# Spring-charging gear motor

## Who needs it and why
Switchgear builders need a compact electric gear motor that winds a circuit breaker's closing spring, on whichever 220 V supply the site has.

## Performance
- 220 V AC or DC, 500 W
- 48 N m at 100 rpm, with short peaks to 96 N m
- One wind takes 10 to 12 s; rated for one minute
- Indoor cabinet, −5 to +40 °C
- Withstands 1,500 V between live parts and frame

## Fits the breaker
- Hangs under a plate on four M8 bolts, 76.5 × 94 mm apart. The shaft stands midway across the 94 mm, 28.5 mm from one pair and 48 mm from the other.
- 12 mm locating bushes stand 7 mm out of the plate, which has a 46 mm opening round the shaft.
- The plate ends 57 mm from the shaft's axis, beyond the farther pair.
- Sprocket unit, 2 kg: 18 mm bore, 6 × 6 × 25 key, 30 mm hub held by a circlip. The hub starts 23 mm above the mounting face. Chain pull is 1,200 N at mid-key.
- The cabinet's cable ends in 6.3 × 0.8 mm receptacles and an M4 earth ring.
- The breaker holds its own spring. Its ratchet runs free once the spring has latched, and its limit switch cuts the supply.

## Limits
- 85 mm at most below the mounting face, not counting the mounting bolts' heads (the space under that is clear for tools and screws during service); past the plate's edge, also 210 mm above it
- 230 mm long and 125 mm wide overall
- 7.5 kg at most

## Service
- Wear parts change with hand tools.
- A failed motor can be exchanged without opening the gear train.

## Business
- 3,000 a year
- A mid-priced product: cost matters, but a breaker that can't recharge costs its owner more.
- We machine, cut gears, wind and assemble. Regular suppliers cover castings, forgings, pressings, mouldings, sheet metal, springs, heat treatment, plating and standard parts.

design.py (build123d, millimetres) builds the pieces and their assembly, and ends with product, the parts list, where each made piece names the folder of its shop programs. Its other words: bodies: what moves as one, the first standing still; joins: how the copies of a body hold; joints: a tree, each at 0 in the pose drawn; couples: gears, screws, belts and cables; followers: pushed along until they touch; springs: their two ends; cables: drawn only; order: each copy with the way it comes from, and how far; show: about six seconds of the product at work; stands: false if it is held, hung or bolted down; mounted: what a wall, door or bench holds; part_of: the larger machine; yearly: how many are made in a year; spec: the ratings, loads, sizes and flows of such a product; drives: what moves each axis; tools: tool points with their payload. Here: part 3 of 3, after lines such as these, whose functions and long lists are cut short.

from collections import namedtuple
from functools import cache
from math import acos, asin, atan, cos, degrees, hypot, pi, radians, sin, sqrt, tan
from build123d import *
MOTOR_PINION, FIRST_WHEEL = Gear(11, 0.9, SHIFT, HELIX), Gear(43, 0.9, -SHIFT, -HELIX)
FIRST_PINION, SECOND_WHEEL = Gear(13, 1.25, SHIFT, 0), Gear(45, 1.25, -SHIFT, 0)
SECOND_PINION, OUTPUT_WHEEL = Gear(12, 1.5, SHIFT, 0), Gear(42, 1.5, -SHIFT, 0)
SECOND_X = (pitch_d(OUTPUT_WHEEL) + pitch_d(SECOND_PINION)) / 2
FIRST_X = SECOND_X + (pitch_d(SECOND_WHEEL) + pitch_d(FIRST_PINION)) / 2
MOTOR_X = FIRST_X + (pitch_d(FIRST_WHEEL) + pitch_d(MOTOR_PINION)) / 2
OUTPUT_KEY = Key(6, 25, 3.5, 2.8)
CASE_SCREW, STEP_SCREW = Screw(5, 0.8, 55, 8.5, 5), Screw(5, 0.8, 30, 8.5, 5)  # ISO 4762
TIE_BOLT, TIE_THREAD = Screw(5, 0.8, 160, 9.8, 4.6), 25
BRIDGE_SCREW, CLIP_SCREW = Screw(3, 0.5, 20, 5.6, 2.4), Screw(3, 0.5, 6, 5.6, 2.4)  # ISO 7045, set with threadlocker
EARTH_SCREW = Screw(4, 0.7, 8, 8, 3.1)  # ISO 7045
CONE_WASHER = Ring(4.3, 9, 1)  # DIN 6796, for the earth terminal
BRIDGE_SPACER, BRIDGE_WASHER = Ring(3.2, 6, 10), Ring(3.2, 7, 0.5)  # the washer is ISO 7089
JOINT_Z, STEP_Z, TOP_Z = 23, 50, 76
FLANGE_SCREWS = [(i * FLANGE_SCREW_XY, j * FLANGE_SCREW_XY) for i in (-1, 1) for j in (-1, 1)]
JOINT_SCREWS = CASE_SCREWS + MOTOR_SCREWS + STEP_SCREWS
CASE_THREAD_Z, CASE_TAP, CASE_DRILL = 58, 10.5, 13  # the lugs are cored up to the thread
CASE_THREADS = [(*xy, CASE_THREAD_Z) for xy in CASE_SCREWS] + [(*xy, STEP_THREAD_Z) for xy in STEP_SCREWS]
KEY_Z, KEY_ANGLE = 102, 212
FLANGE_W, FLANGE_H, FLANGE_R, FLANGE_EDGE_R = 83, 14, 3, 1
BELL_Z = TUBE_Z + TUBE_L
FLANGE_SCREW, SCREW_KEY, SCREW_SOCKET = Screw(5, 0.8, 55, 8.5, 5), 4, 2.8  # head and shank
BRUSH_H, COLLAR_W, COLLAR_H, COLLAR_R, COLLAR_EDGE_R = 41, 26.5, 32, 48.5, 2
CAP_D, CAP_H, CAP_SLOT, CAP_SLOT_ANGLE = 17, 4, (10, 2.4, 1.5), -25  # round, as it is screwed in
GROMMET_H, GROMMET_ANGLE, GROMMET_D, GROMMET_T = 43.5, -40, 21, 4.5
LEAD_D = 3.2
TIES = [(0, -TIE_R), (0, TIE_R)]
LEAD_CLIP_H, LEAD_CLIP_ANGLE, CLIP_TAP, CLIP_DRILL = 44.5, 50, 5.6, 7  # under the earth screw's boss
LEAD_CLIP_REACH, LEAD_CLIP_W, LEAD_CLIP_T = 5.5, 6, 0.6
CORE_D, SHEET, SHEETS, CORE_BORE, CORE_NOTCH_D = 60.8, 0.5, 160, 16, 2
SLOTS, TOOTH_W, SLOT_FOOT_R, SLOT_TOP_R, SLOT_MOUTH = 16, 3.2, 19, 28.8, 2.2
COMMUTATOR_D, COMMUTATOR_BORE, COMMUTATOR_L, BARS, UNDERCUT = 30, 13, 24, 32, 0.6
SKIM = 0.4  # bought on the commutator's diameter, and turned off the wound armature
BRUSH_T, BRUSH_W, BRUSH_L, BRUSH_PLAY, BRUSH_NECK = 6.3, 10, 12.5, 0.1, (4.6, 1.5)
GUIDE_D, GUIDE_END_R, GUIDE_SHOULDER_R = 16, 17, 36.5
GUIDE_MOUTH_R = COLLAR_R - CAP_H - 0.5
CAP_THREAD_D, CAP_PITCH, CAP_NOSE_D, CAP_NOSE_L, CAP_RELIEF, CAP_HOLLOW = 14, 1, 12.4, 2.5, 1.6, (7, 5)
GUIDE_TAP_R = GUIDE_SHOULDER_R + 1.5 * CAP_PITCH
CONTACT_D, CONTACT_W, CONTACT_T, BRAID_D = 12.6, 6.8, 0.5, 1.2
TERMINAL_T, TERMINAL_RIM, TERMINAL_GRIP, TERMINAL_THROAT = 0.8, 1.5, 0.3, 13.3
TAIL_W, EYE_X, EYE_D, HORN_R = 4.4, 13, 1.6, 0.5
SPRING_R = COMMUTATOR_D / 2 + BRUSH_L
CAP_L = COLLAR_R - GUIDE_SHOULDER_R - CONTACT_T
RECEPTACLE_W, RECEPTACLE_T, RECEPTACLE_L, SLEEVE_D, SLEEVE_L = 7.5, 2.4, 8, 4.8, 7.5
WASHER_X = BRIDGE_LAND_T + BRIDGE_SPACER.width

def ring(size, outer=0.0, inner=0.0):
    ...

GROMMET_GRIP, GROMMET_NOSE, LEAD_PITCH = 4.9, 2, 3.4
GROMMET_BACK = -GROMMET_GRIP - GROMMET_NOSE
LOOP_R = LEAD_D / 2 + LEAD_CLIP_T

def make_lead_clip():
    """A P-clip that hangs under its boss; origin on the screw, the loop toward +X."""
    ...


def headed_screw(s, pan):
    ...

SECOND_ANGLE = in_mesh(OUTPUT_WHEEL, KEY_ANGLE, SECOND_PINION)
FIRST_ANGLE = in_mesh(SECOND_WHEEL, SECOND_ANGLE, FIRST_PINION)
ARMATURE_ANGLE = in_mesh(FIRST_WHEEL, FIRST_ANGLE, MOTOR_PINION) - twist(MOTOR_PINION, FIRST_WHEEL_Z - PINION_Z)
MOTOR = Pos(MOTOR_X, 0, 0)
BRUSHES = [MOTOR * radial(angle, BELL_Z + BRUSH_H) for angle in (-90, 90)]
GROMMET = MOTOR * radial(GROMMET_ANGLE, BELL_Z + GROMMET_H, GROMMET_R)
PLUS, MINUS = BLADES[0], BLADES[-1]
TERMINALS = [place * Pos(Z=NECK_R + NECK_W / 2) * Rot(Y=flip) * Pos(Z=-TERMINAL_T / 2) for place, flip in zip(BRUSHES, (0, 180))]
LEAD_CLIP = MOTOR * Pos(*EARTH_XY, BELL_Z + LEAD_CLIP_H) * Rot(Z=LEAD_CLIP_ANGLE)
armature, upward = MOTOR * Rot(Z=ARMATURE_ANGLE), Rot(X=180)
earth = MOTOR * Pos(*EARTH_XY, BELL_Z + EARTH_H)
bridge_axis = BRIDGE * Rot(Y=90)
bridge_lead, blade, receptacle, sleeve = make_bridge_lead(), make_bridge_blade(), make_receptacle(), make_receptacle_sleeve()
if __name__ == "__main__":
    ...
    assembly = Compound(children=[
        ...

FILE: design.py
        bridge_axis * Pos(Z=WASHER_X + BRIDGE_WASHER.width) * headed_screw(BRIDGE_SCREW, pan=True),  # Bridge screw-1
        *[place * receptacle for place in (PLUS, MINUS)],  # Receptacle
        *[place * Pos(Z=-1 - SLEEVE_L) * sleeve for place in (PLUS, MINUS)],  # Receptacle sleeve
        LEAD_CLIP * make_lead_clip(),  # Lead clip-1
        LEAD_CLIP * Pos(Z=-2 * LEAD_CLIP_T) * upward * headed_screw(CLIP_SCREW, pan=True),  # Clip screw-1
        earth * ring(CONE_WASHER),  # Cone washer-1
        earth * Pos(Z=CONE_WASHER.width) * headed_screw(EARTH_SCREW, pan=True),  # Earth screw-1
    ])


# ================================================================ product
def made(name, material, finish, **more):
    return {name: {"folder": name.lower().replace(" ", "_"), "material": material, "finish": finish, **more}}


def bought(name, sold_as, **more):
    return {name: {"bought": sold_as, **more}}


def copies(name, count):
    return [f"{name}-{k + 1}" for k in range(count)]


def thread(male, d, pitch, start, end):
    return {"male": male, "d": d, "pitch": pitch, "from": list(start), "to": list(end)}


def point(place, x=0.0, y=0.0, z=0.0):
    return [round(v, 3) for v in (place * Pos(x, y, z)).position]


def heading(angle):
    return point(Rot(Z=angle), 1)


def put(names, way=None, travel=None, **more):
    return {"put": [names] if isinstance(names, str) else names, **({"from": way, "travel": travel} if way else {}), **more}


def hinge(name, x):
    return {"name": name, "type": "hinge", "on": "frame", "moves": name, "at": [x, 0, STEP_Z], "axis": UP}


def rings(name):
    return [f"{name} bearing inner-1", f"{name} bearing outer-1"]


def lead(*stations):
    return {"d": LEAD_D, "finish": "black rubber", "through": [["frame", at, way] for at, way in stations]}


UP, DOWN, LEFT, RIGHT, FRONT, REAR = [0, 0, 1], [0, 0, -1], [-1, 0, 0], [1, 0, 0], [0, -1, 0], [0, 1, 0]
OUTWARD = heading(GROMMET_ANGLE)
SIDES = [(1, "front brush", FRONT), (2, "rear brush", REAR)]
CASTING, GEAR_STEEL = "aluminium A380", "case-hardening steel 16MnCr5"
LAMINATIONS, LINERS, WEDGES = copies("Lamination", SHEETS), copies("Slot liner", SLOTS), copies("Slot wedge", SLOTS)
LOCK_WASHERS = copies("Lock washer", len(JOINT_SCREWS + TIES))
SLEEVES = ["Lower sleeve-1", "Upper sleeve-1"]
COMMUTATOR = ["Commutator hub-1", "Commutator bars-1"]
PUTTY, BRIDGE_LEADS = copies("Balancing putty", 2), ["Bridge plus lead-1", *copies("Bridge lead", 3)]
BRIDGE_NAME = "bridge rectifier GBJ2510, 25 A 1000 V, 350 A surge"
RECEPTACLE_NAME = "push-on receptacle 6.3 x 0.8, 10 A, fully insulated in red"
COMMUTATOR_NAME = f"moulded hook commutator {COMMUTATOR_D + SKIM} x {COMMUTATOR_BORE} x {COMMUTATOR_L}, {BARS} bars"
LEAD_H = BELL_Z + BRUSH_H

product = {
    "name": "Spring-charging gear motor, 220 V 500 W",
    "yearly": 3000,
    "part_of": "circuit breaker",
    "stands": False,
    "mounted": ["Gear case-1"],
    "pieces": {
        **made("Gear case", CASTING, "aluminium", threads=[
            thread(False, CASE_SCREW.d, CASE_SCREW.pitch, (x, y, z), (x, y, z + CASE_TAP)) for x, y, z in CASE_THREADS]),
        **made("Gear cover", CASTING, "aluminium"),
        **made("Drive bell", CASTING, "polished aluminium", threads=[
            thread(False, FLANGE_SCREW.d, FLANGE_SCREW.pitch, (*xy, 0), (*xy, FLANGE_H)) for xy in FLANGE_SCREWS]),
        **made("Brush bell", CASTING, "aluminium"),
        **made("Stator tube", "mild steel S235", "black paint"),
        **made("Output shaft", "alloy steel 42CrMo4", "blackened steel"),
        **made("Output wheel", GEAR_STEEL, "steel"),
        **made("Second pinion shaft", GEAR_STEEL, "steel"),
        **made("Second wheel", GEAR_STEEL, "steel"),
        **made("First pinion shaft", GEAR_STEEL, "steel"),
        **made("First wheel", GEAR_STEEL, "steel"),
        **made("Armature shaft", GEAR_STEEL, "steel"),
        **made("Output spacer", "free-cutting steel 11SMnPb30", "steel"),
        **made("Bore plug", "free-cutting steel 11SMnPb30", "zinc steel"),
        **made("Flange screw", "bolt steel 23MnB4", "zinc steel", threads=[
            thread(True, FLANGE_SCREW.d, FLANGE_SCREW.pitch, (0, 0, -2), (0, 0, -FLANGE_SCREW.length))]),
        **made("Lamination", "electrical steel M400-50A", "steel"),  # the strip comes varnished on both sides, which insulates sheet from sheet
        **made("End insulator", "card", "#8a3b2a plastic"),
        **made("Slot liner", "card", "#c9995a plastic"),
        **made("Slot wedge", "phenolic laminate", "#e4d6b0 plastic"),
        **made("Lower sleeve", "phenolic laminate", "#8a3b2a plastic"),
        **made("Upper sleeve", "phenolic laminate", "#8a3b2a plastic"),
        **made("Magnet clip", "spring steel", "steel", flexible=True),
        **made("Brush holder", "bakelite", "#27405f plastic"),
        **made("Brush guide", "brass C360", "brass", threads=[
            thread(False, CAP_THREAD_D, CAP_PITCH, (0, 0, GUIDE_MOUTH_R), (0, 0, GUIDE_TAP_R))]),
        **made("Brush cap", "bakelite", "#2f4b70 plastic", threads=[
            thread(True, CAP_THREAD_D, CAP_PITCH, (0, 0, CAP_NOSE_L), (0, 0, CAP_L - CAP_H - CAP_RELIEF))]),
        **made("Brush spring", "stainless steel 304", "steel"),
        **made("Brush contact", "brass C260", "brass"),
        **made("Brush terminal", "phosphor bronze", "tin", flexible=True),
        **made("Bridge blade", "brass C260", "tin"),
        **made("Rectifier cover", "PC V0", "#1d5a9e plastic"),
        # The winding's 8 ohm hold a start on 220 V to 25 A (DC) or 30 A (AC), and a stall to 27 A. At 30 A the armature sets
        # 350 kA/m against the pole tips; this grade bears 400, and 380 at -10 C.
        **bought("Magnet", "ferrite motor arc magnet, 0.4 T, 400 kA/m, R41 x R31 x 90", material="ferrite", finish="dark grey plastic", grams=345),
        # 204 m in two paths, rated for one minute. Only the wire is bought: the maker winds it on the core
        **bought("Winding", "armature winding of enamelled copper wire 0.375 mm, 220 V 500 W", material="copper", finish="copper", grams=202),
        **bought("Balancing putty", "epoxy balancing putty", material="epoxy", finish="#4f8f86 plastic", grams=0.4),
        **bought("Commutator hub", COMMUTATOR_NAME, material="bakelite", finish="#4a2c1c plastic", grams=14),
        **bought("Commutator bars", COMMUTATOR_NAME, material="copper", finish="copper", grams=56),
        **bought("Carbon brush", "carbon brush 6.3 x 10 x 12.5 with braid", material="carbon", finish="dark grey plastic", grams=2),
        **bought("Bridge rectifier", BRIDGE_NAME, material="epoxy", finish="black plastic", grams=6),
        **bought("Bridge plus lead", BRIDGE_NAME, material="copper", finish="tin", grams=0.14),
        **bought("Bridge lead", BRIDGE_NAME, material="copper", finish="tin", grams=0.11),
        # Carries the screw's force to the bridge, past the plastic of the cover
        **bought("Bridge spacer", "spacer sleeve 6 x 3.2 x 10", material="steel", finish="zinc steel", grams=1.6),
        **bought("Receptacle", RECEPTACLE_NAME, material="brass", finish="brass", grams=1),
        **bought("Receptacle sleeve", RECEPTACLE_NAME, material="PVC", finish="#d0281e plastic", grams=0.1),
        **bought("Grommet", "snap-in strain relief bush for two 3.2 mm leads, 14 mm hole", material="PA6", finish="black plastic", grams=2.5),
        **bought("Shaft seal", "radial shaft seal 25 x 32 x 4, NBR in a steel case", material="rubber NBR", finish="zinc steel", grams=3),
        **bought("First needle cup", "needle bearing HK0808", material="steel", finish="steel", grams=3),
        **bought("Second needle cup", "needle bearing HK1010", material="steel", finish="steel", grams=4),
        **bought("First thrust washer", "hardened thrust washer 8 x 16 x 1", material="steel", finish="steel", grams=1),
        **bought("Second thrust washer", "hardened thrust washer 10 x 18 x 1", material="steel", finish="steel", grams=1.4),
        **bought("Wave washer", "bearing preload wave washer 22 x 29.5 x 0.3, 2.3 high", material="spring steel", finish="steel", grams=0.7,
                 flexible=True),
        **bought("Circlip", "circlip DIN 471 18 x 1.2", material="spring steel", finish="blackened steel", grams=1.2, flexible=True),
        **bought("Armature circlip", "circlip DIN 471 15 x 1", material="spring steel", finish="blackened steel", grams=0.7, flexible=True),
        **bought("Bore circlip", "circlip DIN 472 32 x 1.2", material="spring steel", finish="blackened steel", grams=2.2, flexible=True),
        **bought("Lead clip", "P-clip for a 3.2 mm cable", material="steel", finish="zinc steel", grams=0.7),
        **bought("Output key", "parallel key DIN 6885 A 6 x 6 x 25", material="steel", finish="blackened steel", grams=7),
        **bought("Wheel key", "parallel key DIN 6885 A 6 x 6 x 18", material="steel", finish="steel", grams=5),
        **bought("Cluster key", "parallel key DIN 6885 A 4 x 4 x 10", material="steel", finish="steel", grams=1.2),
        **bought("Clocking pin", "spring pin ISO 8752 2 x 12", material="spring steel", finish="blackened steel", grams=0.2),
        **bought("Lock washer", "spring lock washer DIN 7980 M5", material="spring steel", finish="zinc steel", grams=0.5),
        **{f"{name} bearing {side}": {"bought": f"BEARING {size}"}
           for name, size in (("Upper", 6005), ("Lower", 6001), ("Drive", 6002), ("Rear", 6200)) for side in ("inner", "outer")},
        **bought("Case screw", "ISO4762 M5x55"),
        **bought("Step screw", "ISO4762 M5x30"),
        **bought("Tie bolt", "pan head motor through bolt M5 x 160, 8.8", material="steel", finish="zinc steel", grams=25, threads=[
            thread(True, TIE_BOLT.d, TIE_BOLT.pitch, (0, 0, TIE_THREAD - TIE_BOLT.length), (0, 0, -TIE_BOLT.length))]),
        **bought("Bridge screw", "ISO7045 M3x20"),
        **bought("Bridge washer", "ISO7089 M3"),
        **bought("Clip screw", "ISO7045 M3x6"),
        **bought("Earth screw", "ISO7045 M4x8"),
        **bought("Cone washer", "conical spring washer DIN 6796 M4", material="spring steel", finish="zinc steel", grams=0.4),
        **bought("Set screw", "ISO4026 M4x8"),
        **bought("Dowel", "hollow dowel 8 m6 x 6.3 x 10", material="steel", finish="steel", grams=1.5),
    },

    "bodies": {
        "frame": ["Gear case-1"],
        "output": ["Output shaft-1", "Output wheel-1", "Wheel key-1", "Output key-1", "Output spacer-1", "Circlip-1",
                   "Upper bearing inner-1", "Lower bearing inner-1"],
        "second cluster": ["Second pinion shaft-1", "Second wheel-1", "Cluster key-2", *copies("Second thrust washer", 2)],
        "first cluster": ["First pinion shaft-1", "First wheel-1", "Cluster key-1", *copies("First thrust washer", 2)],
        "armature": ["Armature shaft-1", *LAMINATIONS, *copies("End insulator", 2), *LINERS, *WEDGES, "Winding-1", *COMMUTATOR,
                     *SLEEVES, *PUTTY, "Drive bearing inner-1", "Rear bearing inner-1", "Armature circlip-1"],
        **{name: [f"Carbon brush-{k}"] for k, name, _ in SIDES},
    },
    "joins": [
        *[[name, "Gear case-1", "press"] for name in ("Bore plug-1", "Shaft seal-1", "Dowel-1", "Dowel-2", "First needle cup-2", "Second needle cup-2")],
        *[[name, "Gear cover-1", "press"] for name in ("First needle cup-1", "Second needle cup-1")],
        *[[name, "Output shaft-1", "press"] for name in ("Output wheel-1", "Output key-1", "Upper bearing inner-1", "Lower bearing inner-1")],
        ["Second wheel-1", "Second pinion shaft-1", "press"],
        ["First wheel-1", "First pinion shaft-1", "press"],
        *[[name, "Armature shaft-1", "press"] for name in (*LAMINATIONS, "Commutator hub-1", "Drive bearing inner-1", "Rear bearing inner-1")],
        *[[name, "Winding-1", "glue"] for name in LINERS + WEDGES + SLEEVES],  # varnish, which bonds the whole armature
        ["End insulator-1", LAMINATIONS[0], "glue"], ["End insulator-2", LAMINATIONS[-1], "glue"],  # the same varnish
        *[[name, "Winding-1", "glue"] for name in PUTTY],
        ["Winding-1", "Commutator bars-1", "solder"],  # each coil is fused under its bar's hook
        ["Clocking pin-1", "Stator tube-1", "press"],
        *[[name, "Stator tube-1", "glue"] for name in copies("Magnet", 2)],
        *[[clip, magnet, "glue"] for clip in copies("Magnet clip", 2) for magnet in copies("Magnet", 2)],  # sprung in while the magnets' epoxy is wet
        *[[f"Brush holder-{k}", f"Brush guide-{k}", "overmould"] for k in (1, 2)],
        *[[f"Brush terminal-{k}", f"Brush guide-{k}", "snap"] for k in (1, 2)],
        ["Grommet-1", "Brush bell-1", "snap"],
        *[[name, "Rectifier cover-1", "glue"] for name in copies("Bridge blade", 4)],  # epoxy in the slits; the notches take push and pull
        *[[name, blade, "solder"] for name, blade in zip(BRIDGE_LEADS, copies("Bridge blade", 4))],
        *[[f"Receptacle-{k}", f"Bridge blade-{n}", "press"] for k, n in ((1, 1), (2, 4))],  # a spring contact that pulls off by hand
    ],
    "joints": [
        hinge("output", 0), hinge("second cluster", SECOND_X), hinge("first cluster", FIRST_X), hinge("armature", MOTOR_X),
        *[{"name": name, "type": "slide", "on": "frame", "moves": name, "at": point(BRUSHES[k - 1], z=SPRING_R), "axis": way, "range": [0, 4]}
          for k, name, way in SIDES],
    ],
    "couples": [
        {"follows": "second cluster", "drive": "output", "ratio": -OUTPUT_WHEEL.teeth / SECOND_PINION.teeth,
         "between": ["Second pinion shaft-1", "Output wheel-1"]},
        {"follows": "first cluster", "drive": "second cluster", "ratio": -SECOND_WHEEL.teeth / FIRST_PINION.teeth,
         "between": ["First pinion shaft-1", "Second wheel-1"]},
        {"follows": "armature", "drive": "first cluster", "ratio": -FIRST_WHEEL.teeth / MOTOR_PINION.teeth,
         "between": ["Armature shaft-1", "First wheel-1"]},
    ],
    "followers": [{"joint": name, "between": [f"Carbon brush-{k}", "Commutator bars-1"], "toward": -1} for k, name, _ in SIDES],
    "springs": [{"copy": f"Brush spring-{k}", "from": [name, point(BRUSHES[k - 1], z=SPRING_R)],
                 "to": ["frame", point(BRUSHES[k - 1], z=GUIDE_SHOULDER_R)]} for k, name, _ in SIDES],
    # Both magnets and the whole armature give 1.1 N m at 4,700 rpm, through 47.4 to 1 at 92%; swapping the two leads reverses it.
    # The peak is the most that the gearbox may be loaded with. It has no clutch and must not be blocked, as the stalled motor gives
    # about 400 N m: the breaker's ratchet runs free once its spring has latched, and its limit switch cuts the supply.
    "drives": [{"joint": "output", "by": ["Magnet-1", "Winding-1"], "rated": 48, "peak": 96, "speed": 600, "brake": False}],
    "tools": [{"on": "Output shaft-1", "at": [0, 0, KEY_Z + OUTPUT_KEY.length / 2], "payload_kg": 2}],  # the breaker's sprocket and clutch
    # Mains rail: 220 V AC or DC, 4.6 A rms, from the breaker's fuse and limit switch to the two middle blades; its earth goes to the earth screw.
    # Motor rail: 216 V DC or rectified AC, 3.2 A mean, from the bridge (25 A, 1000 V) by the outer blades and two sleeved 0.75 mm2 leads
    # to the terminals on the brush guides: plus to the rear brush, minus to the front one; then by contact, braid and brush to the
    # commutator and the winding. The bush locks both leads against pull and push, and the clip keeps the long one 9 mm off the commutator.
    # Each braid is soldered into its contact, which the cap clamps on the guide.
    # A braid is as long as its free spring, lies folded inside it, and is drawn straight
    "cables": [
        lead((point(TERMINALS[1], EYE_X, 0, TERMINAL_T / 2), heading(40)),
             *[(point(LEAD_CLIP, LEAD_CLIP_REACH, side * LEAD_CLIP_W / 2, -LOOP_R), heading(LEAD_CLIP_ANGLE - 90)) for side in (1, -1)],
             (point(MOTOR, 31, 4.5, LEAD_H + 2), heading(-122)), (point(MOTOR, 24, -10, LEAD_H + 3.5), heading(-103)),
             (point(GROMMET, 0, LEAD_PITCH / 2, GROMMET_BACK), OUTWARD), (point(GROMMET, 0, LEAD_PITCH / 2, GROMMET_T - 1), OUTWARD),
             (point(MOTOR, 50, -34, LEAD_H - 6), [0.6, 0.05, -0.8]), (point(MOTOR, 57.5, -30, LEAD_H - 29), [0.05, 0.15, -1]),
             (point(MOTOR, 56, -21, LEAD_H - 39), [-0.3, 1, 0]), (point(PLUS, z=-1 - SLEEVE_L), UP), (point(PLUS, z=-1 - SLEEVE_L / 2), UP)),
        lead((point(TERMINALS[0], EYE_X, 0, TERMINAL_T / 2), heading(20)),
             (point(GROMMET, 0, -LEAD_PITCH / 2, GROMMET_BACK), OUTWARD), (point(GROMMET, 0, -LEAD_PITCH / 2, GROMMET_T - 2), OUTWARD),
             (point(MOTOR, 44, -36, LEAD_H - 14), [0.3, 0, -1]), (point(MOTOR, 48.5, -30, LEAD_H - 37), [0.1, 0.3, -1]),
             (point(MOTOR, 54, -9, LEAD_H - 51), [0.15, 1, 0]), (point(MINUS, z=-1 - SLEEVE_L), UP), (point(MINUS, z=-1 - SLEEVE_L / 2), UP)),
        *[{"d": BRAID_D, "finish": "copper", "through": [[name, point(BRUSHES[k - 1], z=SPRING_R + BRUSH_NECK[1]), way],
                                                         ["frame", point(BRUSHES[k - 1], z=GUIDE_SHOULDER_R + CONTACT_T / 2), way]]}
          for k, name, way in SIDES],
    ],
    # The laminations come off their keyed mandrel as one stack, and are pressed down to the shaft's collar with a blade in one slot.
    # Each holder is moulded over its guide, and the magnets are magnetised in the finished motor, so they don't pull as it is built
    # The box takes 80 g of grease, and liquid sealant on its joint, the motor's pad and the plug; neither is a piece
    "order": [
        {"group": "armature", "steps": [
            put("Armature shaft-1"), *[put(name, UP, 160) for name in LAMINATIONS], put("End insulator-1", DOWN, 76),
            put("Lower sleeve-1", DOWN, 76), put("Upper sleeve-1", UP, 80), put("End insulator-2", UP, 80), put(LINERS, UP, 90),
            put(COMMUTATOR, UP, 45), put("Winding-1", in_place="wound"), put(WEDGES, UP, 110),
            # Once varnished, the armature has its commutator skimmed to run within 0.01 of the journals, and is balanced in two planes to G6.3
            put(PUTTY, heading(ARMATURE_ANGLE), 8), put(rings("Rear"), UP, 12)]},
        {"group": "stator", "steps": [
            put("Stator tube-1"), put(copies("Magnet", 2), UP, 105), put(copies("Magnet clip", 2), UP, 80), put("Clocking pin-1", UP, 10)]},
        *[{"group": f"holder {k}", "steps": [put(f"Brush guide-{k}"), put(f"Brush holder-{k}", way, 40)]} for k, _, way in SIDES],
        {"group": "brush end", "steps": [
            put("Brush bell-1"), *[put(f"@holder {k}", way, 30) for k, _, way in SIDES], put(copies("Set screw", 2), UP, 22),
            put(copies("Brush terminal", 2), DOWN, 52), put("Lead clip-1", DOWN, 50), put("Clip screw-1", DOWN, 56),
            put("Grommet-1", OUTWARD, 10), put("Cone washer-1", UP, 8), put("Earth screw-1", UP, 15)]},
        {"group": "rectifier", "steps": [
            put("Rectifier cover-1"), put(copies("Bridge blade", 4), LEFT, 22), put(["Bridge rectifier-1", *BRIDGE_LEADS], LEFT, 16)]},
        {"group": "motor", "steps": [
            put("Drive bell-1"), put(rings("Drive"), DOWN, 20), put("Bore circlip-1", DOWN, 12), put("@armature", UP, 70),
            put("Armature circlip-1", DOWN, 30), put("@stator", UP, 175), put("Wave washer-1", UP, 5), put("@brush end", UP, 72),
            put(LOCK_WASHERS[10:], DOWN, 12), put(copies("Tie bolt", 2), DOWN, 160),
            *[put(f"{name}-{k}", way, 36) for k, _, way in SIDES for name in ("Carbon brush", "Brush spring", "Brush contact", "Brush cap")],
            put("@rectifier", RIGHT, 10), put("Bridge spacer-1", RIGHT, 20), put("Bridge washer-1", RIGHT, 10), put("Bridge screw-1", RIGHT, 30),
            put(copies("Receptacle", 2) + copies("Receptacle sleeve", 2), DOWN, 18)]},
        {"group": "output", "steps": [
            put("Output shaft-1"), put("Wheel key-1", heading(KEY_ANGLE), 8), put("Output wheel-1", DOWN, 55), put("Output spacer-1", DOWN, 35),
            put(rings("Upper"), UP, 76)]},
        {"group": "first cluster", "steps": [
            put("First pinion shaft-1"), put("Cluster key-1", heading(FIRST_ANGLE), 6), put("First wheel-1", UP, 24),
            put("First thrust washer-2", UP, 12)]},
        {"group": "second cluster", "steps": [
            put("Second pinion shaft-1"), put("Cluster key-2", heading(SECOND_ANGLE), 6), put("Second wheel-1", DOWN, 28),
            put("Second thrust washer-1", DOWN, 14)]},
        {"group": "cover", "steps": [put("Gear cover-1"), put(["First needle cup-1", "Second needle cup-1"], UP, 24)]},
        put("Gear case-1"), put(["First needle cup-2", "Second needle cup-2"], DOWN, 50), put(copies("Dowel", 2), DOWN, 12),
        # The gearbox is built with its case upside down in a nest, and is shut, sealed and turned over by hand before the motor comes
        put("Second thrust washer-2", DOWN, 42), put("@output", DOWN, 115), put("@first cluster", DOWN, 50), put("@second cluster", DOWN, 70),
        put("First thrust washer-1", DOWN, 12), put(rings("Lower"), DOWN, 12), put("@cover", DOWN, 24),
        put(LOCK_WASHERS[:4] + LOCK_WASHERS[8:10], DOWN, 15), put(copies("Case screw", 4), DOWN, 70), put(copies("Step screw", 2), DOWN, 45),
        put("Shaft seal-1", UP, 60), put("Bore plug-1", UP, 8),
        # The armature turns in its bearings as its helical pinion slides into mesh
        put("@motor", UP, 60), put(LOCK_WASHERS[4:8], DOWN, 15), put(copies("Flange screw", 4), DOWN, 78),
        put("Output key-1", UP, 35), put("Circlip-1", UP, 8),
    ],
    "show": [{"move": {"output": 720}, "seconds": 6, "steady": True}],
    "spec": {
        "grams": 6600,
        "volts": 220, "watts": 500,
        "loads": [{"joint": "output", "newton_metres": 48},
                  {"on": "Output shaft-1", "newtons": 1200, "way": REAR, "at": [0, 0, KEY_Z + OUTPUT_KEY.length / 2]}],
    },
}
